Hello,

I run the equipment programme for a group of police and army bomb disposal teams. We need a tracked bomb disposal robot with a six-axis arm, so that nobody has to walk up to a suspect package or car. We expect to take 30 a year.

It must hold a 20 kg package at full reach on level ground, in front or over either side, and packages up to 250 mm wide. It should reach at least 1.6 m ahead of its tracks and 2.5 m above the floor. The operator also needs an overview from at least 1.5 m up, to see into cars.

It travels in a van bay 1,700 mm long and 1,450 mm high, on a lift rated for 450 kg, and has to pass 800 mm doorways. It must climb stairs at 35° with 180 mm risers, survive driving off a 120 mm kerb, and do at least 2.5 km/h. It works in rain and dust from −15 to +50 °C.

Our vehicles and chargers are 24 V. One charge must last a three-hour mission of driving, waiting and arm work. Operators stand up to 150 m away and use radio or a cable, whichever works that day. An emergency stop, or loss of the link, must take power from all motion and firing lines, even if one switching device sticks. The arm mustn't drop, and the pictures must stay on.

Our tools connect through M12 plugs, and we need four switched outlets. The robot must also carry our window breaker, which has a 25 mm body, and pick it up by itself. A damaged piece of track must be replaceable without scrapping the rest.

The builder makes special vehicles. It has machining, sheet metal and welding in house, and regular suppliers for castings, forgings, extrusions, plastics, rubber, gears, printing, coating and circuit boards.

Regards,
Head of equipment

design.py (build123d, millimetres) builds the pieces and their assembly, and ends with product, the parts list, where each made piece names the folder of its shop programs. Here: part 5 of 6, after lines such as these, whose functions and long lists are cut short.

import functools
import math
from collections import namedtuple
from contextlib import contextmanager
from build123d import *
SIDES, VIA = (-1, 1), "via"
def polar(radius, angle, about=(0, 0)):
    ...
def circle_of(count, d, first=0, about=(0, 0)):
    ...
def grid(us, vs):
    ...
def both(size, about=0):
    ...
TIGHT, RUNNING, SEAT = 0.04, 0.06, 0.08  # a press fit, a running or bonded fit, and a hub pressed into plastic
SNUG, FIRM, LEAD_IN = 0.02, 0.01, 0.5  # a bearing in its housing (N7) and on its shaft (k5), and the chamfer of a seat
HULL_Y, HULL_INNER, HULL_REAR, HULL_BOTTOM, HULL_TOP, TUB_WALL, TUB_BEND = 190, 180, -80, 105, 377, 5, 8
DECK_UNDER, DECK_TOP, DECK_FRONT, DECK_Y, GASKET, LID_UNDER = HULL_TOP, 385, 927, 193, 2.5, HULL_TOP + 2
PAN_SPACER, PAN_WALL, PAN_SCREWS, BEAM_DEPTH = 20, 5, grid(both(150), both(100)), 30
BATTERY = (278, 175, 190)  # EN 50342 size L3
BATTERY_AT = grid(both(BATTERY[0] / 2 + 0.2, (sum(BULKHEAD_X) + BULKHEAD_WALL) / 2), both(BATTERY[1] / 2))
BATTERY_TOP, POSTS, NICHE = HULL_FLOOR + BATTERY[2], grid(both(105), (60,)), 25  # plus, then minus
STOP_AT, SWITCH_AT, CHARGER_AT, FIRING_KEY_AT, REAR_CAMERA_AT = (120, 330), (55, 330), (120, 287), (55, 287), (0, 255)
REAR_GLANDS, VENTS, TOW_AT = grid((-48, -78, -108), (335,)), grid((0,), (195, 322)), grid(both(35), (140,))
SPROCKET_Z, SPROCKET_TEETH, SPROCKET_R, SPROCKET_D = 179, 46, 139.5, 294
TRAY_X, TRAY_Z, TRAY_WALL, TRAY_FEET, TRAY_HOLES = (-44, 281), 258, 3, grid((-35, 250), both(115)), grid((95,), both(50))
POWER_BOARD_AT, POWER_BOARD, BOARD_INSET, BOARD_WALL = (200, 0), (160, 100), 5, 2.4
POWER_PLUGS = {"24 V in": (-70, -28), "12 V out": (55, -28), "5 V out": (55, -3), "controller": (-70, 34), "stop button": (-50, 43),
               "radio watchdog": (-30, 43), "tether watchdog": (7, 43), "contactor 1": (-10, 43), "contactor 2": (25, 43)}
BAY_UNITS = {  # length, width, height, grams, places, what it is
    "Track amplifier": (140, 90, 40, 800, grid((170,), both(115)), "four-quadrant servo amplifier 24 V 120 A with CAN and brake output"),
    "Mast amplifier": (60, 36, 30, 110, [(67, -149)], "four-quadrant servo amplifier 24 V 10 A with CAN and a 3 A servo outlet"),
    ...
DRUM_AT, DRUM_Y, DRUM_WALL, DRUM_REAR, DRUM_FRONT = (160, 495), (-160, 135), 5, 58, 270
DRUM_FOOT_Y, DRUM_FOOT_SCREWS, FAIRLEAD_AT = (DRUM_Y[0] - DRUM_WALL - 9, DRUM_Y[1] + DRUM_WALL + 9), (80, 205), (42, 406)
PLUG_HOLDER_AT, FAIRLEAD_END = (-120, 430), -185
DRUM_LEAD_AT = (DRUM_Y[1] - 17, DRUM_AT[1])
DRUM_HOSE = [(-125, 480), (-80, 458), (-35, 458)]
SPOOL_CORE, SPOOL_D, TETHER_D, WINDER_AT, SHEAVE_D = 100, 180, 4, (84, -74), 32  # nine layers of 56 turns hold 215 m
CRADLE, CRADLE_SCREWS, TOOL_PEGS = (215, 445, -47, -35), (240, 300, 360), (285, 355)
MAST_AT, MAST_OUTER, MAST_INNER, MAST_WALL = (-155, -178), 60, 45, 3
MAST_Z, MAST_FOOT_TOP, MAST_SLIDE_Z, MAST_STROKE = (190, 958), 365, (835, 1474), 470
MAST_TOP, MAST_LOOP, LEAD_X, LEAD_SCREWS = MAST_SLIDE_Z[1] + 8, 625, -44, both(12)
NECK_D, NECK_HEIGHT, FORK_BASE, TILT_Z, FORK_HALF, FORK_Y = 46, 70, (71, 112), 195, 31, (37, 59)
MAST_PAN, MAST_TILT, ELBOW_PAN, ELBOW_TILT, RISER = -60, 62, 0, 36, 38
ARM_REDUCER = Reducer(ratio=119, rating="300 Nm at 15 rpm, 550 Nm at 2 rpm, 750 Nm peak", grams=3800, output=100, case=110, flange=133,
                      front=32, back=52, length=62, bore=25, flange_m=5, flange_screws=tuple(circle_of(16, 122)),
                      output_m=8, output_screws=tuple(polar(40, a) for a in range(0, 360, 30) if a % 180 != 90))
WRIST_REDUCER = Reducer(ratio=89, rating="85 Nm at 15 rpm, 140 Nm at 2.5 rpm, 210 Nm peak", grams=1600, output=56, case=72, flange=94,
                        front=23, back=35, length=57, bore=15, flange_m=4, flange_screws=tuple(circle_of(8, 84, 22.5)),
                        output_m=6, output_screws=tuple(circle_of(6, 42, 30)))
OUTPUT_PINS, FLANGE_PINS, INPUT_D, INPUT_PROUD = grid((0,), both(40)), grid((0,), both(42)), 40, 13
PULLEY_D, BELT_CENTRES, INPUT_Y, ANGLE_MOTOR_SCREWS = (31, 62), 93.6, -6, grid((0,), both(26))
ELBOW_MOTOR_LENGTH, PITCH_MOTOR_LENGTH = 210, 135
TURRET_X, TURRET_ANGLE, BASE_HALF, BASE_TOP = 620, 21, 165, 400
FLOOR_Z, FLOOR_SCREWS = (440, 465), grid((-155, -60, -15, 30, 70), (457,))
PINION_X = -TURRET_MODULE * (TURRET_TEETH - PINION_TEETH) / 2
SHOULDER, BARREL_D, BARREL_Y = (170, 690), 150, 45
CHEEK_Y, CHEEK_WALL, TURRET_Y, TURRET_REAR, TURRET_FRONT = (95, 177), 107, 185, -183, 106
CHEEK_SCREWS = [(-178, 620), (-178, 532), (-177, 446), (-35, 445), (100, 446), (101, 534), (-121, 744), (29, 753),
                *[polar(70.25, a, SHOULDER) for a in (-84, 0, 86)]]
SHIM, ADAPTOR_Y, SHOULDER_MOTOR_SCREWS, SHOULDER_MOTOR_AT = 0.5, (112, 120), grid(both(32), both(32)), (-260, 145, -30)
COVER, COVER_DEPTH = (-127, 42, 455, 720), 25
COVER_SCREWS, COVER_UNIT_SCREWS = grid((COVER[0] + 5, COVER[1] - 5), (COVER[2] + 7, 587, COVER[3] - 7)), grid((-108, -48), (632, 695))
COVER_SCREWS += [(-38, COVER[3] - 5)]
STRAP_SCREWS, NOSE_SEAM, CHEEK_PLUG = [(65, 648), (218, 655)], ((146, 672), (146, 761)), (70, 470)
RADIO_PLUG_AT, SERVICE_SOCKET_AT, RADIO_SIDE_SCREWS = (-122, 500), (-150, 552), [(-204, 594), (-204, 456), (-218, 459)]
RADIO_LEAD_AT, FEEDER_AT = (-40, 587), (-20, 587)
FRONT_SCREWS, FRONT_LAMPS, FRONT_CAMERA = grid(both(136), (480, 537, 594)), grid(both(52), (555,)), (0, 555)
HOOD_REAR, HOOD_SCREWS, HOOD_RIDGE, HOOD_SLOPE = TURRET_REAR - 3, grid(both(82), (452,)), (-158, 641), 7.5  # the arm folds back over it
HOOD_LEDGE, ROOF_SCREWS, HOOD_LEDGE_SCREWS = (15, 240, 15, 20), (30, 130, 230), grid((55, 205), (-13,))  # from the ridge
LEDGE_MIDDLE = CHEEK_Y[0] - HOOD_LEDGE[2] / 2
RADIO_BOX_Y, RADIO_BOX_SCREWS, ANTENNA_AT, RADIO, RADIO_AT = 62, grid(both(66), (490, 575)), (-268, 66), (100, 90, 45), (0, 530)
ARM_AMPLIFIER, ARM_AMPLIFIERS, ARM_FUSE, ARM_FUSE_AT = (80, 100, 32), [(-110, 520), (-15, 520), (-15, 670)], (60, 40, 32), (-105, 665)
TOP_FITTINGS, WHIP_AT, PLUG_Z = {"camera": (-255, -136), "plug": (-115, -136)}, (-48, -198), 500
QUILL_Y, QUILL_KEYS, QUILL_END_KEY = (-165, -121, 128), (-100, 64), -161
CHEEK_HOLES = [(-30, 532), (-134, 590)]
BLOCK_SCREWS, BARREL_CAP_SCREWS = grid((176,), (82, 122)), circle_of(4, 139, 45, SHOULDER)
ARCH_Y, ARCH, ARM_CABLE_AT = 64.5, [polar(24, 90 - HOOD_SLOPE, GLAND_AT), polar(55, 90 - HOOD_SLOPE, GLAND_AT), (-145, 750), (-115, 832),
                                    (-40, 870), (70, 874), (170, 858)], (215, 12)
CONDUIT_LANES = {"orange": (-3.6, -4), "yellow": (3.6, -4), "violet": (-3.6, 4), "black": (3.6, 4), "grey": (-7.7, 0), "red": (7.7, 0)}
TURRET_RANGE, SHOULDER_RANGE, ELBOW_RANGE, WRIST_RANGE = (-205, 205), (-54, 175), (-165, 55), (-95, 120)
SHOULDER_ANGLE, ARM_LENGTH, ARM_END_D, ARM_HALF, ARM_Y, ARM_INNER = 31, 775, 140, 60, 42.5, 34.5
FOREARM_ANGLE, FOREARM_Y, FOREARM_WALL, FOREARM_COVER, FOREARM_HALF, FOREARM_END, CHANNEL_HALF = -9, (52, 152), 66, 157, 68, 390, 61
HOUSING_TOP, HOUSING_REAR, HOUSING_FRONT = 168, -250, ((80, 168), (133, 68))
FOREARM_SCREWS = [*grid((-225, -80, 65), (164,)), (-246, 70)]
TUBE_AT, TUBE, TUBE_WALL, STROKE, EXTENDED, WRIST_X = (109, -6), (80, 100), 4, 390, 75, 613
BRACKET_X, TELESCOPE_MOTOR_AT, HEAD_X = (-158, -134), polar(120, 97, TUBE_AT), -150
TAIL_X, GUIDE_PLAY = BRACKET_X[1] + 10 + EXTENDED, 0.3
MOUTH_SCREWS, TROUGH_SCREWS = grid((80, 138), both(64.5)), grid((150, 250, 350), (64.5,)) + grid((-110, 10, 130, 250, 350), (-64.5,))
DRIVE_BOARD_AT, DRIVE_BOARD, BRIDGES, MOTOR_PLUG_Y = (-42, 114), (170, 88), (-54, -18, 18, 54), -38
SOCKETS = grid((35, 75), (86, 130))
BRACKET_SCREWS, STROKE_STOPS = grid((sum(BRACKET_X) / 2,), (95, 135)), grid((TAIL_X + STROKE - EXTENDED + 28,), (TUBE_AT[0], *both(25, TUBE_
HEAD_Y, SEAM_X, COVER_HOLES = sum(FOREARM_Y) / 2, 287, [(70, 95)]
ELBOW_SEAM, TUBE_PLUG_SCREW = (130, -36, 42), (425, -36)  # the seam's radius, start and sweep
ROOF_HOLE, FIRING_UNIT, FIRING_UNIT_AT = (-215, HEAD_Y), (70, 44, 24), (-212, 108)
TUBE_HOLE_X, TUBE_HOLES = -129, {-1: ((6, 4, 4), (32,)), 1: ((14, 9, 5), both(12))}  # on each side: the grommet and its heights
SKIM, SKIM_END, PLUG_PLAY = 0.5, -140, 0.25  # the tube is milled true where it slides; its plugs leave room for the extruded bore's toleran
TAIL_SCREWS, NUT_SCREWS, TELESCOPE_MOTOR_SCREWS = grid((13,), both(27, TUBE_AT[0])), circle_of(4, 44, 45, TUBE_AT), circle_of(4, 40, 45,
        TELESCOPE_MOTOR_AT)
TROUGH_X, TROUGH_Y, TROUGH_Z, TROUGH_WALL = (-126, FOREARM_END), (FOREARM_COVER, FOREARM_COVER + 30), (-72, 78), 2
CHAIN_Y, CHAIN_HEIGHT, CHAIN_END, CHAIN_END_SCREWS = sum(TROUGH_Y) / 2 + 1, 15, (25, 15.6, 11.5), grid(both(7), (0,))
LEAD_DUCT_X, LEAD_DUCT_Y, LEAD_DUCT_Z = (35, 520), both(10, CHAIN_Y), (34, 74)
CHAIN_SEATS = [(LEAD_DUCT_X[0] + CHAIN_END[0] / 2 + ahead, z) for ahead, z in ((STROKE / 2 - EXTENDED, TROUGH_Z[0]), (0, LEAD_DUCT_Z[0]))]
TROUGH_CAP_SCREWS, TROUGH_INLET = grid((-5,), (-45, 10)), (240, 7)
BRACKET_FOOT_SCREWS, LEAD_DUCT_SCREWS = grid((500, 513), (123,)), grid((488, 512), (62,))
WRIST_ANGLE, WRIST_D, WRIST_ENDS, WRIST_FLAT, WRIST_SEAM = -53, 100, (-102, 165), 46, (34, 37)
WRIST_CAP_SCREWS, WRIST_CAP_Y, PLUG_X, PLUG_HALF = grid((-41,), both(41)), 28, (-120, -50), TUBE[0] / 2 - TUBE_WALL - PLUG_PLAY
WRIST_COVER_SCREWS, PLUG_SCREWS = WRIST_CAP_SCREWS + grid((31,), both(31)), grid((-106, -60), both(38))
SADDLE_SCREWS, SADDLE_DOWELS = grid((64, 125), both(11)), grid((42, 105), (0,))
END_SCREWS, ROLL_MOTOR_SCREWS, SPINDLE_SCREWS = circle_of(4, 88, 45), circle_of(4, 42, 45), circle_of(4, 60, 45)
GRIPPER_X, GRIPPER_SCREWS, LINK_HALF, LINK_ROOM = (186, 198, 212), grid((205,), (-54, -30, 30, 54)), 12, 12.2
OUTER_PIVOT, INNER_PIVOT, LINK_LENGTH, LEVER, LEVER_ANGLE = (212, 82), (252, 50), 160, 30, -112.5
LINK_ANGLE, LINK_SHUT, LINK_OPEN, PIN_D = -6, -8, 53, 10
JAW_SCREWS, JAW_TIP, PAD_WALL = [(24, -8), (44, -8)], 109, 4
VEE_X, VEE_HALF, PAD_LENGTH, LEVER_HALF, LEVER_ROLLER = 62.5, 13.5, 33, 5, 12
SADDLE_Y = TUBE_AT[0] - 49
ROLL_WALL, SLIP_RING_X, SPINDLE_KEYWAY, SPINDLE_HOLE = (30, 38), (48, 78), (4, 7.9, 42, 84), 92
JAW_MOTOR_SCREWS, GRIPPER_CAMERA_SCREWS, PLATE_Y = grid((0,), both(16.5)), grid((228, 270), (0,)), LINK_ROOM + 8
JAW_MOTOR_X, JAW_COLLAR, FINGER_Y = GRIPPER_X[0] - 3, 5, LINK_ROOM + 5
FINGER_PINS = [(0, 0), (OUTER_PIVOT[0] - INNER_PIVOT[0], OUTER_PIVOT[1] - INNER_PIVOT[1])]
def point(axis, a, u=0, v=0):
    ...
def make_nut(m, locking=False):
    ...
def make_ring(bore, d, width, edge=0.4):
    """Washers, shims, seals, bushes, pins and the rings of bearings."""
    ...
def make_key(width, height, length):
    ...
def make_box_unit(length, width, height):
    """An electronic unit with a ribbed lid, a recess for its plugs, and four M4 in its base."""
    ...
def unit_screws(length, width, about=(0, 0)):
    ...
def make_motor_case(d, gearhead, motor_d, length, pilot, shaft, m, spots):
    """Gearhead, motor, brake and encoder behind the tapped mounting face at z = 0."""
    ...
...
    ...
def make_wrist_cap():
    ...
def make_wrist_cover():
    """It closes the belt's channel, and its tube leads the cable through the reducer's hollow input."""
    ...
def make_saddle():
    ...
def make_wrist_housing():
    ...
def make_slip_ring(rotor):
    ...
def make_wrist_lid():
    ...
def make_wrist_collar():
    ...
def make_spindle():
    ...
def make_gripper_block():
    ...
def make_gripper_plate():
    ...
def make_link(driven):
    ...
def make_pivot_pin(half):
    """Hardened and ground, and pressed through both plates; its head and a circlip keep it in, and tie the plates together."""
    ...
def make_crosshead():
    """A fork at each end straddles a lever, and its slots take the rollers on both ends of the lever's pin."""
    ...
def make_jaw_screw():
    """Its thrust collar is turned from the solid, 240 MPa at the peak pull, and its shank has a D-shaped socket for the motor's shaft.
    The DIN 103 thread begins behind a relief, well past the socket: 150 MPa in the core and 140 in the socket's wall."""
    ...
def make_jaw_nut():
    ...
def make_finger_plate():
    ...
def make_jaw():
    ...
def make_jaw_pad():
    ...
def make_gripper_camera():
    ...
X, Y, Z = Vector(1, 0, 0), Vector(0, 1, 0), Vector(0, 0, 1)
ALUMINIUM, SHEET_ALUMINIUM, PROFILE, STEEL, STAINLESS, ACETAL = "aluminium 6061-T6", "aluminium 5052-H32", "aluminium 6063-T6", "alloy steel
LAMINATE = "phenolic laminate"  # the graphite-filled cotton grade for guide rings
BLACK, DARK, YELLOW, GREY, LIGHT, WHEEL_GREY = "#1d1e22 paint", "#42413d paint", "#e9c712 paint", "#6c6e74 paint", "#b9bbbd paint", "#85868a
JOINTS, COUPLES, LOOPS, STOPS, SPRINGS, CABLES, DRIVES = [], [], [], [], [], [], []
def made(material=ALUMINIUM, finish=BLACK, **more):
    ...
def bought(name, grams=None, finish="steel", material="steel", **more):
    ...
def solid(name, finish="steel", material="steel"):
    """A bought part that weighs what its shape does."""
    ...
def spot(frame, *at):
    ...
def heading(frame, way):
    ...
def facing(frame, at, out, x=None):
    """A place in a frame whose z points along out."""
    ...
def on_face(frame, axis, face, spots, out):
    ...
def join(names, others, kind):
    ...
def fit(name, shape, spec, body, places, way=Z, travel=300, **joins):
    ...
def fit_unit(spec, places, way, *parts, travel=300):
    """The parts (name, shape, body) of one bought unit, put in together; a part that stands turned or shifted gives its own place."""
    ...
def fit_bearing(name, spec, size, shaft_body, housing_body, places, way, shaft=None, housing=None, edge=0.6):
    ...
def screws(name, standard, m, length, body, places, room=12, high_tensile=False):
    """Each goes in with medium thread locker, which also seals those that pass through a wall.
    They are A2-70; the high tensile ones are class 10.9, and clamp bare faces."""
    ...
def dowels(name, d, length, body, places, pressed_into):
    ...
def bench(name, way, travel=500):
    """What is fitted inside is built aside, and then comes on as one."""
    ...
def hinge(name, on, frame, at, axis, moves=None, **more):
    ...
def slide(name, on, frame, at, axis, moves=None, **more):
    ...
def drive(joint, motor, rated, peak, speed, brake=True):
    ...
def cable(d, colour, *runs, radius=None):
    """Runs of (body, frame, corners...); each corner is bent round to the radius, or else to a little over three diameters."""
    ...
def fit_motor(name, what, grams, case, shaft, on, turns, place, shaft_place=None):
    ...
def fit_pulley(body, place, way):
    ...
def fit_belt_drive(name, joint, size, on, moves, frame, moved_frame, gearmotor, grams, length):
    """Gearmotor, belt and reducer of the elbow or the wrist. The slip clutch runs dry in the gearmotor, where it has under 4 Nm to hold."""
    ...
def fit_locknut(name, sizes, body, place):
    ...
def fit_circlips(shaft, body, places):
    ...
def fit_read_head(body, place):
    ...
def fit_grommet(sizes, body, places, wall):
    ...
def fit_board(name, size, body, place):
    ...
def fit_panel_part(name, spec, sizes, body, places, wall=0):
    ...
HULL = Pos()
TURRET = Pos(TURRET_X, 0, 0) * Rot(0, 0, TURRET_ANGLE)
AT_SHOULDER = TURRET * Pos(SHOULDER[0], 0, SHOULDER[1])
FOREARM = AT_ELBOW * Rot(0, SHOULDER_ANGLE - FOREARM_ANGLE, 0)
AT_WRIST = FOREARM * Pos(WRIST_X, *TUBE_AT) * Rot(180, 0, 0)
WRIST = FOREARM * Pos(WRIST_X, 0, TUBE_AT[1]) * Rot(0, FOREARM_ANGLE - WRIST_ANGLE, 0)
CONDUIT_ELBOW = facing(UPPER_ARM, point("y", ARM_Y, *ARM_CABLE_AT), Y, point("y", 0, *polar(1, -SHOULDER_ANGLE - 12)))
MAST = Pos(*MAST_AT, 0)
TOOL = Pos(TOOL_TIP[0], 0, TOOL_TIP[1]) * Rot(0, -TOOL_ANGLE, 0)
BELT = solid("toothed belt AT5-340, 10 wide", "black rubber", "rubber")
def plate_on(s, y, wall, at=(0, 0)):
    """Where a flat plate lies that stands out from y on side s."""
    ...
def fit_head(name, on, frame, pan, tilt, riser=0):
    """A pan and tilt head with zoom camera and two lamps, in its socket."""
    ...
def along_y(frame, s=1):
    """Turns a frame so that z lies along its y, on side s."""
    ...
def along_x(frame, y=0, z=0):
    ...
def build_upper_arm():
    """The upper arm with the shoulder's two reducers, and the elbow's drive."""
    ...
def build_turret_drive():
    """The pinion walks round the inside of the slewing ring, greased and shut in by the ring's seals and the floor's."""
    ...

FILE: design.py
def build_shoulder():
    """One gearmotor turns both reducers through the quill. The left flange is tightened last, with the quill in, so that the two share the load.
    The code ring sits on the quill, behind the gearmotor's slip clutch."""
    on, left, size = "turret", heading(TURRET, Y), ARM_REDUCER
    axis, right = along_y(AT_SHOULDER), along_y(AT_SHOULDER, -1)

    def fit_cheek(name, s):
        fit(name, make_cheek(s), made(), on, TURRET, s * Y)
        screws("Cheek screw", "ISO4762", 8, 25, on, on_face(TURRET, "y", s * CHEEK_WALL, FLOOR_SCREWS, s))
        fit("Hood ledge", make_hood_ledge(), made(finish="aluminium"), on, TURRET * HOOD_ROOF * Pos(0, s * LEDGE_MIDDLE, 0), Z, 200)
        screws("Cheek screw", "ISO4762", 8, 25, on, on_face(TURRET * HOOD_ROOF, "y", s * CHEEK_WALL, HOOD_LEDGE_SCREWS, s))

    def clamp_flange(side):
        fit("Reducer adaptor", make_reducer_adaptor(), made(finish="aluminium"), on, side)
        screws("Reducer bolt", "ISO4762", 5, 50, on, on_face(side, "z", ADAPTOR_Y[0], size.flange_screws, 1), 80, high_tensile=True)

    fit_cheek("Right cheek", -1)
    with bench("upper arm", left):
        build_upper_arm()
        fit("Shoulder shim", make_shoulder_shim(), made(STAINLESS, "steel"), on, [side * Pos(0, 0, ARM_Y + size.back) for side in (right, axis)])
    clamp_flange(right)
    fit_cheek("Left cheek", 1)
    motor = fit_unit(bought("sealed hypoid geared motor 24 V 400 W 20:1 with slip clutch, brake and encoder", 4200, "black paint"), right, Z,
                     ("Shoulder motor", make_shoulder_motor(), on),
                     ("Shoulder motor shaft", make_hollow_output(34, 20 + TIGHT, -QUILL_Y[1], -QUILL_Y[0], 6, 12.8, 6), "quill"))
    screws("Shoulder motor screw", "ISO4762", 6, 60, on, on_face(right, "z", CHEEK_Y[1] - 9, SHOULDER_MOTOR_SCREWS, 1))
    with bench("quill", left):
        quill = fit("Quill", make_quill(), made(STEEL, "steel"), "quill", axis)
        fit("Quill key", make_key(8, 7, 36), solid("parallel key DIN 6885 8x7x36"), "quill", [axis * Pos(8.5, 0, y) for y in QUILL_KEYS], X)
        fit("Quill end key", make_key(6, 6, 36), solid("parallel key DIN 6885 6x6x36"), "quill", axis * Pos(6.5, 0, QUILL_END_KEY), X)
    fit("Quill washer", make_end_washer(), solid("shaft end washer 28x4 M6"), "quill", right * Pos(0, 0, -QUILL_Y[0]))
    screws("Quill screw", "ISO10642", 6, 16, "quill", [right * Pos(0, 0, 4 - QUILL_Y[0])])
    clamp_flange(axis)
    fit("Shoulder encoder ring", make_ring(size.bore + TIGHT, 36, 7), solid("magnetic code ring 25x36, multi-turn", "black plastic"), "quill",
        axis * Pos(0, 0, ADAPTOR_Y[1] + 0.5), glue=quill)
    fit_read_head(on, axis * Rot(0, 0, 90) * Pos(19, 0, ADAPTOR_Y[1]))
    hinge("shoulder", on, AT_SHOULDER, (0, 0, 0), -Y, "upper arm", range=[rise - SHOULDER_ANGLE for rise in SHOULDER_RANGE])
    hinge("quill", on, AT_SHOULDER, (0, -CHEEK_Y[0], 0), -Y)
    drive("shoulder", motor, 1000, 1300, 8)


def build_turret():
    """Cheek plates, covers, front plate and hood are bedded on flange sealant, which isn't drawn"""
    on, left = "turret", heading(TURRET, Y)
    sides = lambda y, spots, s: on_face(TURRET, "y", s * y, spots, s)
    build_turret_drive()
    build_shoulder()
    fit("Right cheek plate", make_cheek_plate(-1), made(), on, TURRET, -Y)
    with bench("left cheek plate", left):
        fit("Left cheek plate", make_cheek_plate(1), made(), on, TURRET)
        fit("Arm amplifier", make_box_unit(*ARM_AMPLIFIER),
            bought("four-quadrant servo amplifier 24 V 25 A with CAN and brake output", 320, "#2d4f86 paint", ALUMINIUM), on,
            [facing(TURRET, (x, CHEEK_Y[1], z), -Y, X) for x, z in ARM_AMPLIFIERS])
        fit("Arm fuse box", make_box_unit(*ARM_FUSE),
            bought("fuse box 24 V, 2 x 20 A and 5 A, with two through terminals", 80, "black plastic", "PA6"), on,
            facing(TURRET, point("y", CHEEK_Y[1], *ARM_FUSE_AT), -Y, X))
        screws("Amplifier screw", "ISO10642", 4, 14, on, sides(TURRET_Y, amplifier_screws(), 1))
    for s in SIDES:
        screws("Cheek plate screw", "ISO10642", 5, 18, on, sides(TURRET_Y, CHEEK_SCREWS, s))
    fit("Barrel cap", make_barrel_cap(), made(), on, along_y(AT_SHOULDER))
    screws("Barrel cap screw", "ISO4762", 4, 40, on, sides(220, BARREL_CAP_SCREWS, 1))
    fit("Strap", make_strap(), made(finish="#26272b paint"), on, TURRET * Pos(0, -TURRET_Y - 8, 0), -Y)
    screws("Strap screw", "ISO10642", 8, 16, on, sides(TURRET_Y + 8, STRAP_SCREWS, -1))
    screws("Strap plug", "ISO7380", 5, 6, on, sides(TURRET_Y + 8, [(152, 648)], -1) + sides(TURRET_Y, [CHEEK_PLUG], -1))
    face = TURRET_Y + COVER_DEPTH
    with bench("side cover", -left):
        fit("Side cover", make_side_cover(), made(finish="#26272b paint"), on, TURRET)
        middle = [sum(c) / 4 for c in zip(*COVER_UNIT_SCREWS)]
        fit("Video switch", make_box_unit(76, 79, 20),
            bought("video switch 12 V, 8 inputs, with CAN, lamp outlets and through terminals", 130, "black plastic", "ABS"), on,
            facing(TURRET, (middle[0], 3 - face, middle[1]), Y, X))
        screws("Video switch screw", "ISO7380", 4, 8, on, sides(face, COVER_UNIT_SCREWS, -1))
    screws("Side cover screw", "ISO7380", 4, 32, on, sides(face, COVER_SCREWS, -1))
    fit_panel_part("Whip antenna", bought("whip antenna 433 MHz", 22, "black rubber", "rubber"), (5, 11, 28, 6, 135, 8), on,
                   on_face(TURRET, "z", COVER[3], [WHIP_AT], 1))
    fit_panel_part("Turret plug", bought("circular plug and socket M12", 30, "nickel", "brass C360"), (12, 17, 8, 14, 20, 8), on,
                   on_face(TURRET, "x", COVER[0], [(-TURRET_Y - 11, PLUG_Z)], -1))
    fit("Turret camera", make_turret_camera(), bought("overview camera 12 V on a stud foot", 240, "#5f6168 paint", ALUMINIUM), on,
        TURRET * CHEEK_TOP * Pos(*TOP_FITTINGS["camera"], 0))
    fit("Angle plug", make_angle_plug(), bought("angled circular plug and socket M12", 45, "nickel", "brass C360"), on,
        TURRET * CHEEK_TOP * Pos(*TOP_FITTINGS["plug"], 0))
    with bench("turret front", heading(TURRET, X), 60):
        fit("Front plate", make_front_plate(), made(SHEET_ALUMINIUM), on, TURRET * Pos(TURRET_FRONT, 0, 0))
        fit_panel_part("Driving lamp", bought("driving lamp 24 V 10 W", 70, "chrome", ALUMINIUM), (22, 38, 7, 30, 3, 22), on,
                       on_face(TURRET, "x", TURRET_FRONT + 4, FRONT_LAMPS, 1), 4)
        fit_panel_part("Front camera", bought("driving camera 12 V", 70, "black paint", ALUMINIUM), (22, 34, 7, 20, 3, 25), on,
                       on_face(TURRET, "x", TURRET_FRONT + 4, [FRONT_CAMERA], 1), 4)
    screws("Front plate screw", "ISO7380", 5, 12, on, on_face(TURRET, "x", TURRET_FRONT + 4, FRONT_SCREWS, 1))
    with bench("hood", heading(TURRET * Rot(0, 65, 0), -X)):
        hood = fit("Hood", make_hood(), made(SHEET_ALUMINIUM), on, TURRET)
        fit_grommet((12, 6, 8), on, on_face(TURRET, "x", HOOD_REAR, [RADIO_LEAD_AT], -1), hood)
        fit_grommet((6, 4, 4), on, on_face(TURRET, "x", HOOD_REAR, [FEEDER_AT], -1), hood)
        fit("Radio", make_box_unit(*RADIO), bought("data radio and video transmitter 12 V with two 50 ohm antenna ports and two link watchdog contacts", 480, "aluminium", ALUMINIUM),
            on, facing(TURRET, (HOOD_REAR, *RADIO_AT), -X, Y))
        with bench("radio box", heading(TURRET, -X)):
            wrap = fit("Radio wrap", make_radio_wrap(), made(SHEET_ALUMINIUM), on, TURRET)
            fit("Right radio side", make_radio_side(-1), made(SHEET_ALUMINIUM), on, TURRET, -Y, weld=wrap)
            fit("Left radio side", make_radio_side(1), made(SHEET_ALUMINIUM), on, TURRET, Y, weld=wrap)
        screws("Radio screw", "ISO4762", 4, 10, on, on_face(TURRET, "x", TURRET_REAR, RADIO_BOX_SCREWS + unit_screws(*RADIO[:2], RADIO_AT), 1))
        fit_panel_part("Conduit gland", bought("conduit gland M25, bore 20", 35, "black plastic", "PA6"), (25, 34, 6, 30, 18, 9, 20), on,
                       [TURRET * HOOD_GLAND], 3)
    screws("Hood screw", "ISO7380", 5, 12, on,
           on_face(TURRET, "x", HOOD_REAR, HOOD_SCREWS, -1) + on_face(TURRET * HOOD_ROOF, "z", 0, grid(ROOF_SCREWS, both(LEDGE_MIDDLE)), 1))
    fit_panel_part("Video antenna", bought("rod antenna 2.4 GHz", 70, "#ecebe2 plastic", "PC"), (5, 34, 7, 24, 155, 9), on,
                   on_face(TURRET, "z", 610, [ANTENNA_AT], 1))
    screws("Radio side screw", "ISO7380", 4, 8, on, sides(RADIO_BOX_Y + 8, RADIO_SIDE_SCREWS, -1))
    fit_panel_part("Radio plug", bought("circular plug and socket M12 with boot", 55, "nickel", "brass C360"), (12, 20, 40, 14, 30, 8), on,
                   on_face(TURRET, "x", TURRET_REAR, [RADIO_PLUG_AT], -1))
    fit_panel_part("Service socket", bought("service socket M12 with cap", 25, "nickel", "brass C360"), (12, 22, 6, 18, 8, 8), on,
                   on_face(TURRET, "x", TURRET_REAR, [SERVICE_SOCKET_AT], -1))


def build_pitch_drive():
    on, size, side = "telescope", WRIST_REDUCER, TUBE[0] / 2
    pitched = WRIST * Pos(0, TUBE_AT[0], 0) * Rot(180, 0, 0)
    nose = fit("Wrist block", make_wrist_block(), made(finish=GREY), on, AT_WRIST)
    # The bore centres the reducer, so both pins only clock it
    fit("Pitch dowel", make_diamond_pin(4, 20), solid("hardened diamond dowel pin 4 x 20, shank r6, head e8"), on,
        [facing(AT_WRIST, (x, INPUT_Y + size.length - size.back - 10, z), Y, X) for x, z in FLANGE_PINS], Z, 32, press=nose)
    motor, output = fit_belt_drive("Pitch", "wrist pitch", size, on, "wrist", AT_WRIST, pitched, "80 W 16:1", 1100, PITCH_MOTOR_LENGTH)
    fit("Wrist cap", make_wrist_cap(), made(finish=GREY), on, AT_WRIST, Y)
    screws("Pitch reducer screw", "ISO10642", 4, 35, on, on_face(AT_WRIST, "y", side, size.flange_screws, 1), high_tensile=True)
    screws("Wrist cap screw", "ISO7380", 4, 20, on, on_face(AT_WRIST, "y", side, WRIST_CAP_SCREWS, 1))
    cover = fit("Wrist cover", make_wrist_cover(), made("PA12", "#6c6e74 plastic"), on, AT_WRIST, -Y)
    screws("Wrist cover screw", "ISO10642", 4, 12, on, on_face(AT_WRIST, "y", -side, WRIST_COVER_SCREWS, -1))
    fit_grommet((14, 9, 5), on, on_face(AT_WRIST, "y", -side, [(0, 0)], -1), cover)
    fit("Pitch encoder ring", make_ring(56, 64, 6), solid("magnetic code ring 56x64", "black plastic"), "wrist",
        along_y(pitched) * Pos(0, 0, side + 2), glue=output)
    fit_read_head(on, along_y(AT_WRIST) * Rot(0, 0, 180) * Pos(33, 0, side))
    hinge("wrist pitch", on, WRIST, (0, TUBE_AT[0] - 32, 0), -Y, "wrist", range=[bend + FOREARM_ANGLE - WRIST_ANGLE for bend in WRIST_RANGE])
    drive("wrist pitch", motor, 130, 170, 15)


def build_trough():
    on, (inner, outer) = "forearm", TROUGH_Y
    plastic = made(ACETAL, "#b9bbbd plastic")

    def fit_chain_end(k, body):
        x, z = CHAIN_SEATS[k]
        fit("Chain end", make_chain_end(), bought("end bracket with strain relief for energy chain 15x16, R50", 7, "black plastic", "PA6"), body,
            FOREARM * Pos(x, CHAIN_Y, z + TROUGH_WALL), -X, 340)
        screws("Cable guide screw", "ISO10642", 3, 8, body, on_face(FOREARM, "z", z, chain_end_screws(k), -1))

    trough = fit("Cable trough", make_trough(), made(PROFILE, LIGHT), on, FOREARM, Y)
    screws("Trough screw", "ISO7380", 4, 16, on, on_face(FOREARM, "y", inner + TROUGH_WALL, TROUGH_SCREWS, 1))
    fit_grommet((30, 24, 6), on, on_face(FOREARM, "y", outer, [TROUGH_INLET], 1), trough)
    fit_chain_end(0, on)
    with bench("lead duct", heading(FOREARM, X), 400):
        fit("Lead duct", make_lead_duct(), made(PROFILE, "#b9bbbd anodised aluminium"), "telescope", FOREARM)
        fit_chain_end(1, "telescope")
    fit("Trough front cap", make_trough_cap(1), plastic, on, FOREARM * Pos(TROUGH_X[1], 0, 0), X, 160)
    fit("Trough rear cap", make_trough_cap(-1), plastic, on, FOREARM * Pos(TROUGH_X[0], 0, 0), -X, 20)
    screws("Trough screw", "ISO7380", 4, 16, on, on_face(FOREARM, "y", outer, trough_cap_screws(), 1))
    fit("Duct bracket", make_duct_bracket(), made(finish=GREY), "telescope", FOREARM)
    screws("Bracket screw", "ISO10642", 5, 20, "telescope", on_face(FOREARM, "z", TUBE_AT[1] + TUBE[1] / 2 + 6, BRACKET_FOOT_SCREWS, 1))
    screws("Trough screw", "ISO7380", 4, 16, "telescope", on_face(FOREARM, "y", LEAD_DUCT_Y[0] + TROUGH_WALL, LEAD_DUCT_SCREWS, 1))

def build_forearm():
    """The cover is bedded on flange sealant, which isn't drawn"""
    on, left, ahead = "forearm", heading(FOREARM, Y), heading(FOREARM, X)
    rear, front = BRACKET_X
    screw_axis, motor_axis, tail = along_x(FOREARM, *TUBE_AT), along_x(FOREARM, *TELESCOPE_MOTOR_AT), FOREARM * Pos(TAIL_X, 0, 0)
    housing = fit("Forearm", make_forearm(), made(), on, FOREARM, Y)
    fit_grommet((12, 6, 8), on, on_face(FOREARM, "z", HOUSING_TOP, [ROOF_HOLE], 1), housing)
    screws("Elbow flange screw", "ISO10642", 8, 20, on, on_face(FOREARM, "y", FOREARM_WALL, ARM_REDUCER.output_screws, 1), high_tensile=True)
    lead = solid("lead screw Tr20x4 with bronze flange nut")
    with bench("telescope", left):
        tube = fit("Inner tube", make_inner_tube(), made(PROFILE, "#6c6e74 anodised aluminium"), "telescope", FOREARM)
        with bench("pitch drive", ahead):
            build_pitch_drive()
        for s in SIDES:
            screws("Wrist block screw", "ISO10642", 5, 12, "telescope", on_face(AT_WRIST, "y", s * TUBE[0] / 2, PLUG_SCREWS, s))
        screws("Tube plug screw", "ISO4026", 6, 6, "telescope", on_face(FOREARM, "y", TUBE_AT[0] - TUBE[0] / 2 + SKIM + 0.2, [TUBE_PLUG_SCREW], -1))
        fit("Mouth guide", make_mouth_guide(), made(LAMINATE, "#9a9b9e plastic"), on, FOREARM * Pos(FOREARM_END, 0, 0), -X, 500)
        for s in SIDES:
            sizes, heights = TUBE_HOLES[s]
            fit_grommet(sizes, "telescope", on_face(FOREARM * Pos(WRIST_X, *TUBE_AT), "y", s * TUBE[0] / 2, grid((TUBE_HOLE_X,), heights), s), tube)
        fit("Tail guide", make_tail_guide(), made(LAMINATE, "#9a9b9e plastic"), "telescope", tail, -X)
        fit("Tail block", make_tail_block(), made(finish="aluminium"), "telescope", tail, -X)
        screws("Tail screw", "ISO4762", 6, 16, "telescope", on_face(tail, "z", TUBE_AT[1] + TUBE[1] / 2 - SKIM, TAIL_SCREWS, 1))
        screw, nut = fit_unit(lead, screw_axis, -Z, ("Lead screw", make_lead_screw(), "lead screw"),
                              ("Lead nut", make_lead_nut(), "telescope", screw_axis * Pos(0, 0, TAIL_X)), travel=450)
        screws("Lead nut screw", "ISO4762", 5, 16, "telescope", on_face(tail, "x", -4.5, NUT_SCREWS, -1))
        with bench("screw bracket", -ahead):
            bracket = fit("Screw bracket", make_screw_bracket(), made(finish="aluminium"), on, FOREARM)
            for z, way in ((rear, -Z), (front - 9, Z)):
                fit_bearing("Screw bearing", bought("angular contact bearing 7002-2RS 15x32x9", 32), (15, 32, 9), "lead screw", on,
                            screw_axis * Pos(0, 0, z), way, housing=bracket)
            motor = fit_motor("Telescope gearmotor", "geared motor 24 V 120 W 10:1 with slip clutch, brake and encoder", 1600,
                              make_motor_case(52, 50, 52, 170, 26, 12, 4, tuple(circle_of(4, 40, 45))), make_motor_shaft(11.98, 42, 0, 18),
                              on, "telescope motor", motor_axis * Pos(0, 0, front) * Rot(180, 0, 0))
            screws("Telescope motor screw", "ISO4762", 4, 20, on, on_face(FOREARM, "x", rear + 10, TELESCOPE_MOTOR_SCREWS, -1))
        pulleys = fit_pulley("lead screw", screw_axis * Pos(0, 0, rear), -Z) + fit_pulley("telescope motor", motor_axis * Pos(0, 0, rear - 0.5), -Z)
        fit("Lead screw nut", make_nut(12, True), bought("ISO7040 M12"), "lead screw", screw_axis * Pos(0, 0, rear - 19) * Rot(180, 0, 0))
        belt = fit("Belt", make_belt(), BELT, on, FOREARM * Pos(rear, 0, 0), "wound")  # it slides on with its pulleys
    screws("Bracket screw", "ISO10642", 5, 20, on,
           on_face(FOREARM, "z", HOUSING_TOP, BRACKET_SCREWS, 1) + on_face(FOREARM, "z", -FOREARM_HALF, BRACKET_SCREWS, -1))
    screws("Mouth screw", "ISO4762", 3, 12, on, on_face(FOREARM, "x", FOREARM_END + 6, MOUTH_SCREWS, 1))
    stop = screws("Stroke stop screw", "ISO7380", 6, 12, on, on_face(FOREARM, "z", FOREARM_HALF, STROKE_STOPS, 1))
    fit_panel_part("Tool socket", bought("tool and firing line socket M12 with cap", 26, "nickel", "brass C360"), (12, 20, 8, 15, 16, 9), on,
                   on_face(FOREARM * HOUSING_FACE, "z", 0, SOCKETS, 1))
    with bench("forearm cover", left):
        cover = fit("Forearm cover", make_forearm_cover(), made(), on, FOREARM)
        fit_grommet((14, 9, 5), on, on_face(FOREARM, "y", FOREARM_COVER, COVER_HOLES, 1), cover)
        fit_board("Wrist drive board", DRIVE_BOARD, on, facing(FOREARM, (DRIVE_BOARD_AT[0], FOREARM_Y[1], DRIVE_BOARD_AT[1]), -Y, X))
        fit("Firing unit", make_box_unit(*FIRING_UNIT),
            bought("firing and tool switch 24 V, 4 outputs of 5 A, with 20 A inlet, CAN, arming input and shorting relays", 140, "black plastic", "ABS"), on,
            facing(FOREARM, point("y", FOREARM_Y[1], *FIRING_UNIT_AT), -Y, Z))
        screws("Firing unit screw", "ISO10642", 4, 12, on, on_face(FOREARM, "y", FOREARM_COVER, firing_unit_screws(), 1))
    screws("Forearm screw", "ISO7380", 4, 12, on, on_face(FOREARM, "y", FOREARM_COVER, FOREARM_SCREWS, 1))
    build_trough()
    slide("telescope", on, FOREARM, (FOREARM_END, *TUBE_AT), X, range=[-EXTENDED, STROKE - EXTENDED])
    hinge("lead screw", on, screw_axis, (0, 0, front - 5), Z)
    hinge("telescope motor", on, motor_axis, (0, 0, front), Z)
    STOPS.extend([{"joint": "telescope", "at": -EXTENDED, "between": [nut[0], bracket[0]]},
                  {"joint": "telescope", "at": STROKE - EXTENDED, "between": ["Tail guide-1", stop[0]]}])
    COUPLES.extend([{"follows": "lead screw", "drive": "telescope", "ratio": -360 / 4, "between": [screw[0], nut[0]], "unit": True},
                    {"follows": "telescope motor", "drive": "lead screw", "between": pulleys[::-1], "belt": belt[0]}])
    drive("telescope", motor, 2000, 2500, 21)  # the guides drag with 1500 N at full stroke and load
    fit_head("elbow", on, FOREARM * Pos(HEAD_X, HEAD_Y, HOUSING_TOP + RISER + 4), ELBOW_PAN, ELBOW_TILT, RISER)


def build_wrist():
    on, axis, grey, ahead = "wrist", along_x(WRIST), made(finish=GREY), heading(WRIST, X)
    rear, front = WRIST_ENDS
    saddle = fit("Saddle", make_saddle(), grey, on, WRIST, -Y)
    screws("Pitch flange screw", "ISO10642", 6, 25, on, on_face(WRIST, "y", WRIST_FLAT, WRIST_REDUCER.output_screws, -1), high_tensile=True)
    dowels("Saddle dowel", 6, 20, on, on_face(WRIST, "y", SADDLE_Y - 1, SADDLE_DOWELS, -1), saddle)
    with bench("wrist", heading(WRIST, -Y)):
        fit("Wrist housing", make_wrist_housing(), grey, on, WRIST)
        motor = fit_motor("Roll gearmotor", "geared motor 24 V 60 W 300:1 with slip clutch, brake and encoder", 1500,
                          make_motor_case(62, 60, 52, 125, 25, 12, 4, tuple(ROLL_MOTOR_SCREWS)), make_motor_shaft(11.98, 44, 4, 26), on,
                          "gripper", axis * Pos(0, 0, ROLL_WALL[0]))
        screws("Roll motor screw", "ISO4762", 4, 14, on, on_face(WRIST, "x", ROLL_WALL[1], ROLL_MOTOR_SCREWS, 1), high_tensile=True)
        fit("Wrist lid", make_wrist_lid(), grey, on, WRIST * Pos(rear, 0, 0), -X)
        screws("Wrist end screw", "ISO10642", 4, 16, on, on_face(WRIST, "x", rear - 8, END_SCREWS, -1))
        with bench("spindle", ahead):
            spindle = fit("Spindle", make_spindle(), made("aluminium 7075-T6", GREY), "gripper", axis)
            fit("Wrist collar", make_wrist_collar(), grey, on, WRIST * Pos(front, 0, 0), -X)
            fit_bearing("Roll bearing", bought("crossed roller bearing RB5013 50x80x13, sealed", 270), (50, 80, 13), "gripper", on,
                        axis * Pos(0, 0, front - 13), -Z, spindle)
            fit("Roll shim", make_ring(50.1, 58, 1, 0), solid("shim ring DIN 988 50x58x1"), "gripper", axis * Pos(0, 0, front - 14), -Z)
            fit_locknut("Roll nut", (50, 1.5, 70, 13), "gripper", axis * Pos(0, 0, front - 27))
            rotor, _ = fit_unit(bought("through-bore slip ring 30x70, 12 ways 5 A", 220, "black plastic", "PA6"),
                                axis * Pos(0, 0, SLIP_RING_X[0]), -Z, ("Slip ring rotor", make_slip_ring(True), "gripper"),
                                ("Slip ring stator", make_slip_ring(False), on))
            join(rotor, spindle, "glue")
            fit_grommet((10, 8, 3), "gripper", on_face(axis, "y", 24, [(0, SPINDLE_HOLE)], 1), spindle)
        screws("Wrist end screw", "ISO10642", 4, 16, on, on_face(WRIST, "x", front + 8, END_SCREWS, 1))
        screws("Slip ring screw", "ISO10642", 4, 20, on, on_face(WRIST, "y", -WRIST_D / 2, [(sum(SLIP_RING_X) / 2, 0)], -1))
    screws("Saddle screw", "ISO4762", 6, 16, on, on_face(WRIST, "y", SADDLE_Y - 6.5, SADDLE_SCREWS, 1))
    hinge("wrist roll", on, WRIST, (front - 6, 0, 0), X, "gripper")
    drive("wrist roll", motor, 40, 52, 60)


def build_gripper():
    """A screw draws the crosshead, whose slots swing the inner link of each parallelogram."""
    on, axis, grey, ahead = "gripper", along_x(WRIST), made(finish=GREY), heading(WRIST, X)
    pin_at = lambda angle: polar(LEVER, LEVER_ANGLE + angle, INNER_PIVOT)
    pin_x = pin_at(LINK_ANGLE)[0]
    collar, lead = axis * Pos(0, 0, JAW_MOTOR_X + 4), solid("lead screw Tr12x3 in 42CrMo4 with solid thrust collar and bronze nut")
    with bench("jaw drive", ahead):
        fit("Gripper block", make_gripper_block(), grey, on, WRIST)
        fit("Jaw thrust bearing", make_ring(12.1, 26, 4), solid("needle thrust bearing AXK1226 with two washers 12x26x4"), on,
            collar * Pos(0, 0, JAW_COLLAR), -Z)
        screw = fit("Jaw lead screw", make_jaw_screw(), lead, "jaw screw", axis, -Z)
        fit("Jaw washer", make_ring(9, 26, 1, 0), solid("bronze thrust washer 9x26x1", "bronze", "phosphor bronze"), on, collar * Pos(0, 0, -1), -Z)
        motor = fit_motor("Jaw gearmotor", "geared motor 24 V 60 W 64:1 with slip clutch and encoder", 650,
                          make_motor_case(35, 45, 34, 96, 26.2, 8, 4, tuple(grid(both(16.5), (0,)))), make_motor_shaft(7.98, 26, 0, 22.5),
                          on, "jaw screw", axis * Pos(0, 0, JAW_MOTOR_X))
        screws("Jaw motor screw", "ISO4762", 4, 25, on, on_face(WRIST, "x", GRIPPER_X[2] - 10, JAW_MOTOR_SCREWS, 1))
    screws("Spindle screw", "ISO4762", 5, 14, on, on_face(WRIST, "x", GRIPPER_X[1] - 5.5, SPINDLE_SCREWS, 1))
    with bench("crosshead", ahead):
        head = fit("Crosshead", make_crosshead(), made("wear steel 450 HB", "blackened steel"), "crosshead", WRIST * Pos(pin_x, 0, 0))
        nut = fit("Jaw nut", make_jaw_nut(), lead, "crosshead", axis * Pos(0, 0, pin_x), press=head)  # with retaining compound, for the thrust at the open stop
    pivots, hardened = [], made("stainless steel 420", "steel")
    for name, frame, right in (("upper", WRIST, -1), ("lower", WRIST * Rot(180, 0, 0), 1)):
        inner_at, outer_at = (frame * Pos(x, 0, z) * Rot(0, -LINK_ANGLE, 0) for x, z in (INNER_PIVOT, OUTER_PIVOT))
        finger, inner, outer = f"{name} finger", f"{name} inner link", f"{name} outer link"
        tip = inner_at * Pos(LINK_LENGTH, 0, 0) * Rot(0, LINK_ANGLE, 0)
        with bench(finger, heading(frame, Z)):
            link = fit("Inner link", make_link(True), made("aluminium 7075-T6", GREY), inner, inner_at)
            fit("Lever pin", make_ring(0, 8 + FIRM, 24), solid("hardened dowel pin ISO 8734 8 m6 x 24"), inner,
                on_face(inner_at, "y", -LINK_HALF, [polar(LEVER, LEVER_ANGLE)], 1), press=link)
            for s in SIDES:
                fit("Lever roller", make_ring(8 + TIGHT, LEVER_ROLLER, 6.8), solid("hardened bush DIN 179 8x12, ground to 6.8"), inner,
                    on_face(inner_at, "y", s * (LEVER_HALF + 0.1), [polar(LEVER, LEVER_ANGLE)], s))
            fit("Outer link", make_link(False), made("aluminium 7075-T6", GREY), outer, outer_at)
            jaw = fit("Jaw", make_jaw(), grey, finger, tip, X)
            fit("Jaw pad", make_jaw_pad(), made("rubber NR", "#3a3a3a rubber"), finger,
                [tip * Pos(x, 0, 0) for x in both(VEE_HALF + PAD_LENGTH / 2, VEE_X)], -Z, glue=jaw)
            plates = []
            for s in SIDES:
                plates += fit("Finger plate", make_finger_plate(), made(finish="#85878c paint"), finger, tip * plate_on(s, LINK_ROOM, 5), s * Y)
                screws("Finger screw", "ISO7380", 5, 16, finger, on_face(tip, "y", s * FINGER_Y, JAW_SCREWS, s))
            pins = fit("Finger pin", make_pivot_pin(FINGER_Y), hardened, finger, on_face(tip, "y", 0, FINGER_PINS, right), -Z, 50, press=plates[0])
            join(pins, plates[1], "press")
            fit_circlips(PIN_D, finger, on_face(tip, "y", right * (FINGER_Y + 0.15), FINGER_PINS, right))
        pivots += on_face(frame, "y", 0, (INNER_PIVOT, OUTER_PIVOT), right)
        hinge(inner, on, inner_at, (0, 0, 0), -Y)
        hinge(outer, on, outer_at, (0, 0, 0), -Y)
        hinge(finger, inner, tip, (0, 0, 0), -Y)
        LOOPS.append({"between": [outer, finger], "at": tuple(spot(outer_at, LINK_LENGTH, 0, 0)), "axis": tuple(heading(frame, Y))})
        LOOPS.append({"between": ["crosshead", inner], "type": "slot", "at": tuple(spot(frame, point("y", 8.5, *pin_at(LINK_ANGLE)))),
                      "axis": tuple(heading(frame, Y)), "along": tuple(heading(frame, Z))})
    plates = fit("Gripper plate", make_gripper_plate(), grey, on, WRIST * Rot(180, 0, 0), Y)
    with bench("gripper camera", heading(WRIST, Y)):
        plates += fit("Gripper plate", make_gripper_plate(), grey, on, WRIST)
        pins = fit("Link pin", make_pivot_pin(PLATE_Y), hardened, on, pivots, -Z, 60, press=plates[1])
        fit("Gripper camera", make_gripper_camera(), bought("gripper camera 24 V with two lamps and balanced video output", 260, "#34363b paint", ALUMINIUM), on, WRIST, Y)
        screws("Gripper camera screw", "ISO10642", 4, 14, on, on_face(WRIST, "y", LINK_ROOM, GRIPPER_CAMERA_SCREWS, -1))
    join(pins, plates[0], "press")
    fit_circlips(PIN_D, on, [at * Pos(0, 0, PLATE_Y + 0.15) for at in pivots])
    for s in SIDES:
        screws("Gripper screw", "ISO10642", 5, 18, on, on_face(WRIST, "y", s * PLATE_Y, GRIPPER_SCREWS, s))
    slide("jaws", on, WRIST, (pin_x, 0, 0), X, "crosshead", range=[pin_at(angle)[0] - pin_x for angle in (LINK_SHUT, LINK_OPEN)])
    STOPS.append({"joint": "jaws", "at": pin_at(LINK_OPEN)[0] - pin_x, "between": ["Outer link-1", "Gripper block-1"]})
    hinge("jaw screw", on, WRIST, (GRIPPER_X[0], 0, 0), X)
    COUPLES.append({"follows": "jaw screw", "drive": "jaws", "ratio": -360 / 3, "between": [screw[0], nut[0]], "unit": True})
    drive("jaws", motor, 8600, 9500, 2.4, False)  # 600 N at the jaws, set by the motor's current; the clutch slips at the peak; the screw locks itself


# ---------------------------------------------------------------- wiring
def bay_plug(name, across=0, copy=0):
    length, _, height, _, places, _ = BAY_UNITS[name]
    return places[copy][0] - length / 2 + 6, places[copy][1] + across, TRAY_Z + TRAY_WALL + height - 12


def board_plug(name):
    return *shifted([POWER_PLUGS[name]], POWER_BOARD_AT)[0], TRAY_Z + 22


def amplifier_plug(k, up=0):
    """A turret amplifier's plug, and the place in front of it where its lead turns."""
    x, z = ARM_AMPLIFIERS[k]
    return [(x - ARM_AMPLIFIER[0] / 2 + 6, y, z + up) for y in (CHEEK_Y[1] - ARM_AMPLIFIER[2] + 12, 124)]


def wire_hull():
    lead = lambda d, colour, *corners: cable(d, colour, ("hull", HULL, *corners))
    over = lambda at, z: (at[0], at[1], z)
    jumper = lambda d, colour, a, b, z=350: lead(d, colour, a, over(a, z), over(b, z), b)
    into = lambda at, z=350: (over(at, z), at)
    behind = lambda at, depth, across=0: ((HULL_REAR + depth, at[0] + across, at[1]), (HULL_REAR + depth + 22, at[0] + across, at[1]))
    harness, control, controller = (functools.partial(bay_plug, name) for name in ("Harness plug", "Control fuse box", "Vehicle controller"))

    # Batteries, and the drive rail through both contactors
    posts, y = sorted({x + along for x, _ in BATTERY_AT for along, _ in POSTS}), BATTERY[1] / 2 - POSTS[0][1]
    low, high = BATTERY_TOP - 2, BATTERY_TOP + 14
    for x in posts[1::2]:
        lead(11, "black", (x, 17 - y, low - 11), (x, y - 17, low - 11))
    for s, colour, end in ((-1, "red", bay_plug("Main fuse", -6)), (1, "black", bay_plug("Fuse box", 13))):
        jumper(11, colour, (posts[2], s * y, low), (posts[0] + 8, s * y, low), high)
        lead(11, colour, (posts[0] - 8, s * y, low), (posts[0] - 8, s * y, 340), (270, s * 50, 345), *into(end, 345))
    lead(11, "red", *behind(SWITCH_AT, 40, -6), (-10, 20, 345), *into(bay_plug("Main fuse", 6), 345))
    lead(11, "red", *behind(SWITCH_AT, 40, 6), *into(bay_plug("Main contactor", 16), 360))
    jumper(11, "red", bay_plug("Main contactor", -16), bay_plug("Main contactor", 16, 1), 355)
    jumper(11, "red", bay_plug("Main contactor", -16, 1), bay_plug("Fuse box", 2))

    # Charging, on the batteries' side of the master switch
    for colour, across, end in (("red", -4, bay_plug("Main fuse")), ("black", 4, bay_plug("Fuse box", 9))):
        lead(5, colour, *behind(CHARGER_AT, 25, across), (-33 + across, 90, 306), (-33 + across, end[1], 310), *into(end, 310))

    # Control rail, from the master switch ahead of the contactors
    lead(5, "red", *behind(SWITCH_AT, 40, 6), (-25, 30, 345), *into(control(9), 345))
    jumper(5, "black", bay_plug("Fuse box", -16), control(4), 320)
    jumper(6, "red", control(-3), board_plug("24 V in"), 335)
    jumper(5, "red", control(), harness(-8), 338)
    jumper(4, "red", board_plug("12 V out"), harness(-4), 340)
    jumper(4, "red", board_plug("5 V out"), controller(-29), 332)
    jumper(6, "grey", board_plug("controller"), controller(-34), 325)

    # Stop circuit and firing key
    lead(6, "yellow", *behind(STOP_AT, 35), *into(board_plug("stop button"), STOP_AT[1]))
    jumper(5, "yellow", harness(8), board_plug("radio watchdog"), 345)
    jumper(5, "yellow", controller(-22), board_plug("tether watchdog"), 352)
    for k in range(2):
        jumper(5, "black", bay_plug("Main contactor", 0, k), board_plug(f"contactor {k + 1}"), 345)
    lead(4, "red", *behind(FIRING_KEY_AT, 30, -4), (-28, -40, 298), *into(bay_plug("Fuse box", 6), 300))
    lead(4, "yellow", *behind(FIRING_KEY_AT, 30, 4), *into(harness(4), 305))

    # Bus, video and track drives
    jumper(6, "violet", controller(20), harness(6), 320)
    lead(5, "grey", *behind(REAR_CAMERA_AT, 25), (-33, 0, 298), (-33, 42, 305), *into(harness(-6), 305))
    for k, s in enumerate(SIDES):
        jumper(12, "black", bay_plug("Fuse box", -9), bay_plug("Track amplifier", 25 * s, k), 360)
        jumper(5, "violet", controller(30 + 5 * s), bay_plug("Track amplifier", 5 * s, k), 338)
        lead(12, "orange", *into(bay_plug("Track amplifier", -8 * s, k), 330)[::-1], (95, s * 50, 330), (95, s * 50, 245), (95, s * 40, 215),
             (135, s * 24, SPROCKET_Z), (150, s * 63, SPROCKET_Z))

    # Tether and mast
    gland = lambda k, out: [(x, *REAR_GLANDS[k]) for x in (HULL_REAR + 40, HULL_REAR - out)]
    from_bay = lambda plug: into(plug, REAR_GLANDS[0][1])[::-1]
    mast_x, mast_y = MAST_AT
    jumper(5, "red", bay_plug("Fuse box", 17), bay_plug("Reel amplifier", -10), 356)
    jumper(4, "violet", controller(10), bay_plug("Reel amplifier"), 322)
    for d, plug in ((3, controller(-14)), (5, bay_plug("Reel amplifier", 10))):  # fibre, and the reel's motor and encoder
        lead(d, "black", *from_bay(plug), *behind(REAR_GLANDS[0], 40)[::-1])
    hose = lambda *corners: [(x, DRUM_LEAD_AT[0], z) for x, z in corners]
    lead(8, "black", *gland(0, 45), (-115, 20, 380), *hose((-165, 410), (-165, 498), DRUM_HOSE[0]))
    lead(16, "black", *hose(*DRUM_HOSE))
    lead(8, "black", *hose(DRUM_HOSE[-1], (-20, DRUM_HOSE[-1][1])), (30, *DRUM_LEAD_AT), (DRUM_AT[0] - 35, *DRUM_LEAD_AT))
    (sheave_x, sheave_z), wrap, lane = shifted([WINDER_AT], DRUM_AT)[0], (SHEAVE_D + TETHER_D) / 2, FAIRLEAD_AT[0]
    cable(TETHER_D, "orange", ("hull", HULL, point("y", lane, *polar((SPOOL_CORE + TETHER_D) / 2, 40, DRUM_AT)), (sheave_x + wrap, lane, sheave_z + 30),
                               (sheave_x + wrap, lane, sheave_z - wrap), (DRUM_REAR + 24, *FAIRLEAD_AT), (FAIRLEAD_END, *FAIRLEAD_AT)), radius=wrap)
    jumper(5, "red", bay_plug("Fuse box", -14), bay_plug("Mast amplifier", 9), 312)
    jumper(4, "violet", controller(-4), bay_plug("Mast amplifier", 4), 366)
    lead(6, "black", *from_bay(bay_plug("Mast amplifier")), *gland(1, 45), (-125, -100, 165), (mast_x - 15, mast_y - 2, 165),
         (mast_x - 15, mast_y - 2, MAST_FOOT_TOP))
    box_z = MAST_Z[1] - 32
    lead(10, "black", *gland(2, 58), (mast_x + 10, REAR_GLANDS[2][0], 420), (mast_x + 5, mast_y + 44, 480), (mast_x + 5, mast_y + 42, box_z))
    for colour, plug in (("black", bay_plug("Mast amplifier", -8)), ("red", control(-6)), ("grey", harness(-2))):  # servos, camera and lamps, video
        lead(4, colour, *from_bay(plug), *behind(REAR_GLANDS[2], 40)[::-1])
    for x in both(6, LEAD_X):
        cable(12, "black", ("hull", MAST, (x, 42, box_z), (x, 42, 880), (x, 68, 800), (x, 68, MAST_LOOP)),
              ("mast", MAST, (x, -11, MAST_LOOP), (x, -11, MAST_SLIDE_Z[1] - 34)))
    cable(6, "black", ("mast", MAST, (LEAD_X - 2, -8, MAST_SLIDE_Z[1] - 4), (LEAD_X - 2, 0, MAST_TOP + 46), (-NECK_D / 2, 0, MAST_TOP + 46)))
    for y, high in ((-110, 640), (-60, 655)):
        lead(7, "black", tuple(spot(TOOL, 400, y, CRADLE[2])), (95, y, high - 10), (175, y, high), (245, y, high - 65), (244, y, 548))

    # The turret's harness
    jumper(10, "black", bay_plug("Fuse box", -4), harness(), 364)
    pan_z = DECK_UNDER - BEAM_DEPTH - PAN_SPACER + 8.5
    spiral = [(*polar(160 - 5 * k, 45 * k - 90, (TURRET_X, 0)), pan_z) for k in range(15)]
    cable(16, "black", ("hull", HULL, (45, 50, TRAY_Z + TRAY_WALL + 30), (45, 50, 350), (250, -60, 340), (440, -160, pan_z), *spiral),
          ("turret", Pos(TURRET_X, 0, 0), (-90, -102, pan_z), (0, -102, pan_z), (0, 0, pan_z)),
          ("turret", TURRET, (0, 0, 536), (-36, 100, 536), amplifier_plug(1, 16)[0]))

def wire_turret():
    lead = lambda d, colour, *corners: cable(d, colour, ("turret", TURRET, *corners))
    to_amplifier = lambda k, up: amplifier_plug(k, up)[::-1]
    to_switch = lambda z: ((-110, -172, z), (-110, -199, z))
    (front_x, front_z), (rear_x, rear_z) = CHEEK_HOLES
    top = lambda name, x, z: tuple(spot(CHEEK_TOP, TOP_FITTINGS[name][0] + x, TOP_FITTINGS[name][1], z))
    lead(8, "black", *amplifier_plug(1, -35), *to_amplifier(0, -35))
    lead(8, "black", *amplifier_plug(1, 38), *to_amplifier(2, -25))
    fuse = lambda up: [(ARM_FUSE_AT[0] - ARM_FUSE[0] / 2 + 6, y, ARM_FUSE_AT[1] + up) for y in (CHEEK_Y[1] - ARM_FUSE[2] + 12, 124)]
    lead(6, "red", *amplifier_plug(0, 38), *fuse(-8)[::-1])
    lead(6, "red", *fuse(8), *to_amplifier(2, -40))
    lead(4, "yellow", *amplifier_plug(1, 22), *fuse(-12)[::-1])  # the harness's arming pair runs on to the through terminals
    lead(8, "orange", *amplifier_plug(0, 15), (rear_x - 8, 124, rear_z), (rear_x - 8, 50, rear_z - 8), (PINION_X - 30, 18, rear_z - 8))
    lead(4, "grey", (39, 14, FLOOR_Z[1] + 4), (39, 40, FLOOR_Z[1] + 4), (front_x + 8, 75, front_z - 12), (front_x + 8, 118, front_z - 12),
         *to_amplifier(0, 0))
    rear, middle, drop = SHOULDER_MOTOR_AT
    lead(9, "orange", *amplifier_plug(1, 28), (rear_x + 6, 124, rear_z + 6), (rear_x + 6, -middle, rear_z + 6), (rear_x, -middle, SHOULDER[1] + drop),
         (SHOULDER[0] + rear, -middle, SHOULDER[1] + drop))
    lead(4, "grey", (SHOULDER[0] - 14, 124, SHOULDER[1] - 25), (70, 124, SHOULDER[1] - 25), *to_amplifier(1, 4))
    lead(8, "violet", *amplifier_plug(1, -8), (front_x - 6, 104, front_z - 14), (front_x - 6, 80, front_z - 14),
         (15, 40, front_z - 8), (15, -30, front_z - 8),
         (front_x, -70, front_z - 8), (front_x, -150, front_z - 8), (-110, -150, 600),
         *to_switch(632))  # the harness's control rail, bus, video and watchdog cores run on to the video switch
    for k, (y, z) in enumerate([*FRONT_LAMPS, FRONT_CAMERA]):
        lead(3, "grey", (TURRET_FRONT - 18 - 3 * (y == 0), y, z), (50, y, z), (front_x + 10, -75, front_z + 4 * k),
             (front_x + 10, -165, front_z + 4 * k), (-105, -165, 600), *to_switch(644 + 6 * k))
    lead(6, "black", top("camera", 13, 12), top("camera", 45, 12), top("plug", -65, 22), top("plug", -42, 22))
    lead(4, "grey", top("plug", 0, -9), top("plug", 0, -32), (-110, -150, 705), *to_switch(690))
    lead(3, "black", (TURRET_FRONT + 4, -170, 567), (148, -170, 556), (156, -170, 532), (146, -170, 545), (150, -170, SHOULDER[1] - BARREL_D / 2))  # tie cord
    cover_y, inside = -TURRET_Y - 11, TURRET_REAR + 8
    lead(5, "orange", (COVER[0] + 8, cover_y, PLUG_Z), (-95, cover_y, PLUG_Z), (-95, -178, 600), (-110, -178, 670), (-110, -199, 670))
    lead(9, "orange", (COVER[0] - 28, cover_y, PLUG_Z), (-175, cover_y, PLUG_Z - 2), (-235, cover_y, PLUG_Z - 28), (-296, cover_y + 29, PLUG_Z - 10),
         (-298, *RADIO_PLUG_AT), (TURRET_REAR - 70, *RADIO_PLUG_AT))  # its bow swings past the drum's hood
    radio = lambda z: ((HOOD_REAR - RADIO[2] + 12, -44, z), (-268, -44, z))
    lead(5, "orange", (inside, *RADIO_PLUG_AT), (rear_x - 12, *RADIO_PLUG_AT), (rear_x - 12, RADIO_PLUG_AT[0], rear_z - 3), (rear_x - 12, *RADIO_LEAD_AT),
         (-215, *RADIO_LEAD_AT), (-250, -44, 578), (-250, -44, 540), radio(540)[0])
    lead(4, "violet", (inside, *SERVICE_SOCKET_AT), (-150, *SERVICE_SOCKET_AT), (-120, -165, 610), *to_switch(638))
    whip_z = COVER[3] - 15.6
    lead(2.5, "black", (*WHIP_AT, COVER[3] - 8), (*WHIP_AT, whip_z), (-25, WHIP_AT[1], whip_z), (-25, WHIP_AT[1], 612), (-25, -135, 612),
         (rear_x - 2, -122, rear_z + 18), (rear_x - 2, FEEDER_AT[0], rear_z + 8), (-160, *FEEDER_AT), (-242, *FEEDER_AT), (-242, -44, 550), radio(550)[0])
    lead(2, "black", *radio(560), (ANTENNA_AT[0], 45, 575), (*ANTENNA_AT, 575), (*ANTENNA_AT, 601))
    to_conduit = lambda u, v: [tuple(spot(HOOD_GLAND, u, v, up)) for up in (-46, 20)]
    for d, colour, start in ((7, "orange", amplifier_plug(2, -10)), (7, "black", fuse(2)), (7, "yellow", fuse(-4)), (4, "grey", amplifier_plug(2, 10)),
                             (4, "red", fuse(12))):
        u, v = CONDUIT_LANES[colour]
        lead(d, colour, *start, (rear_x + 6 + u, 126, rear_z + v), *to_conduit(u, v))
    lead(7, "violet", *to_switch(680)[::-1], (rear_x + 12, -130, rear_z - 6), (rear_x + 12, -60, rear_z - 6), *to_conduit(*CONDUIT_LANES["violet"]))
    arch = [(x, ARCH_Y, z) for x, z in ARCH]
    cable(25, "black", ("turret", TURRET, *arch[:5]), ("upper arm", TURRET, *arch[5:]),
          ("upper arm", CONDUIT_ELBOW, *[(x, 0, ARCH_Y - ARM_Y) for x in (-75, -50)]))
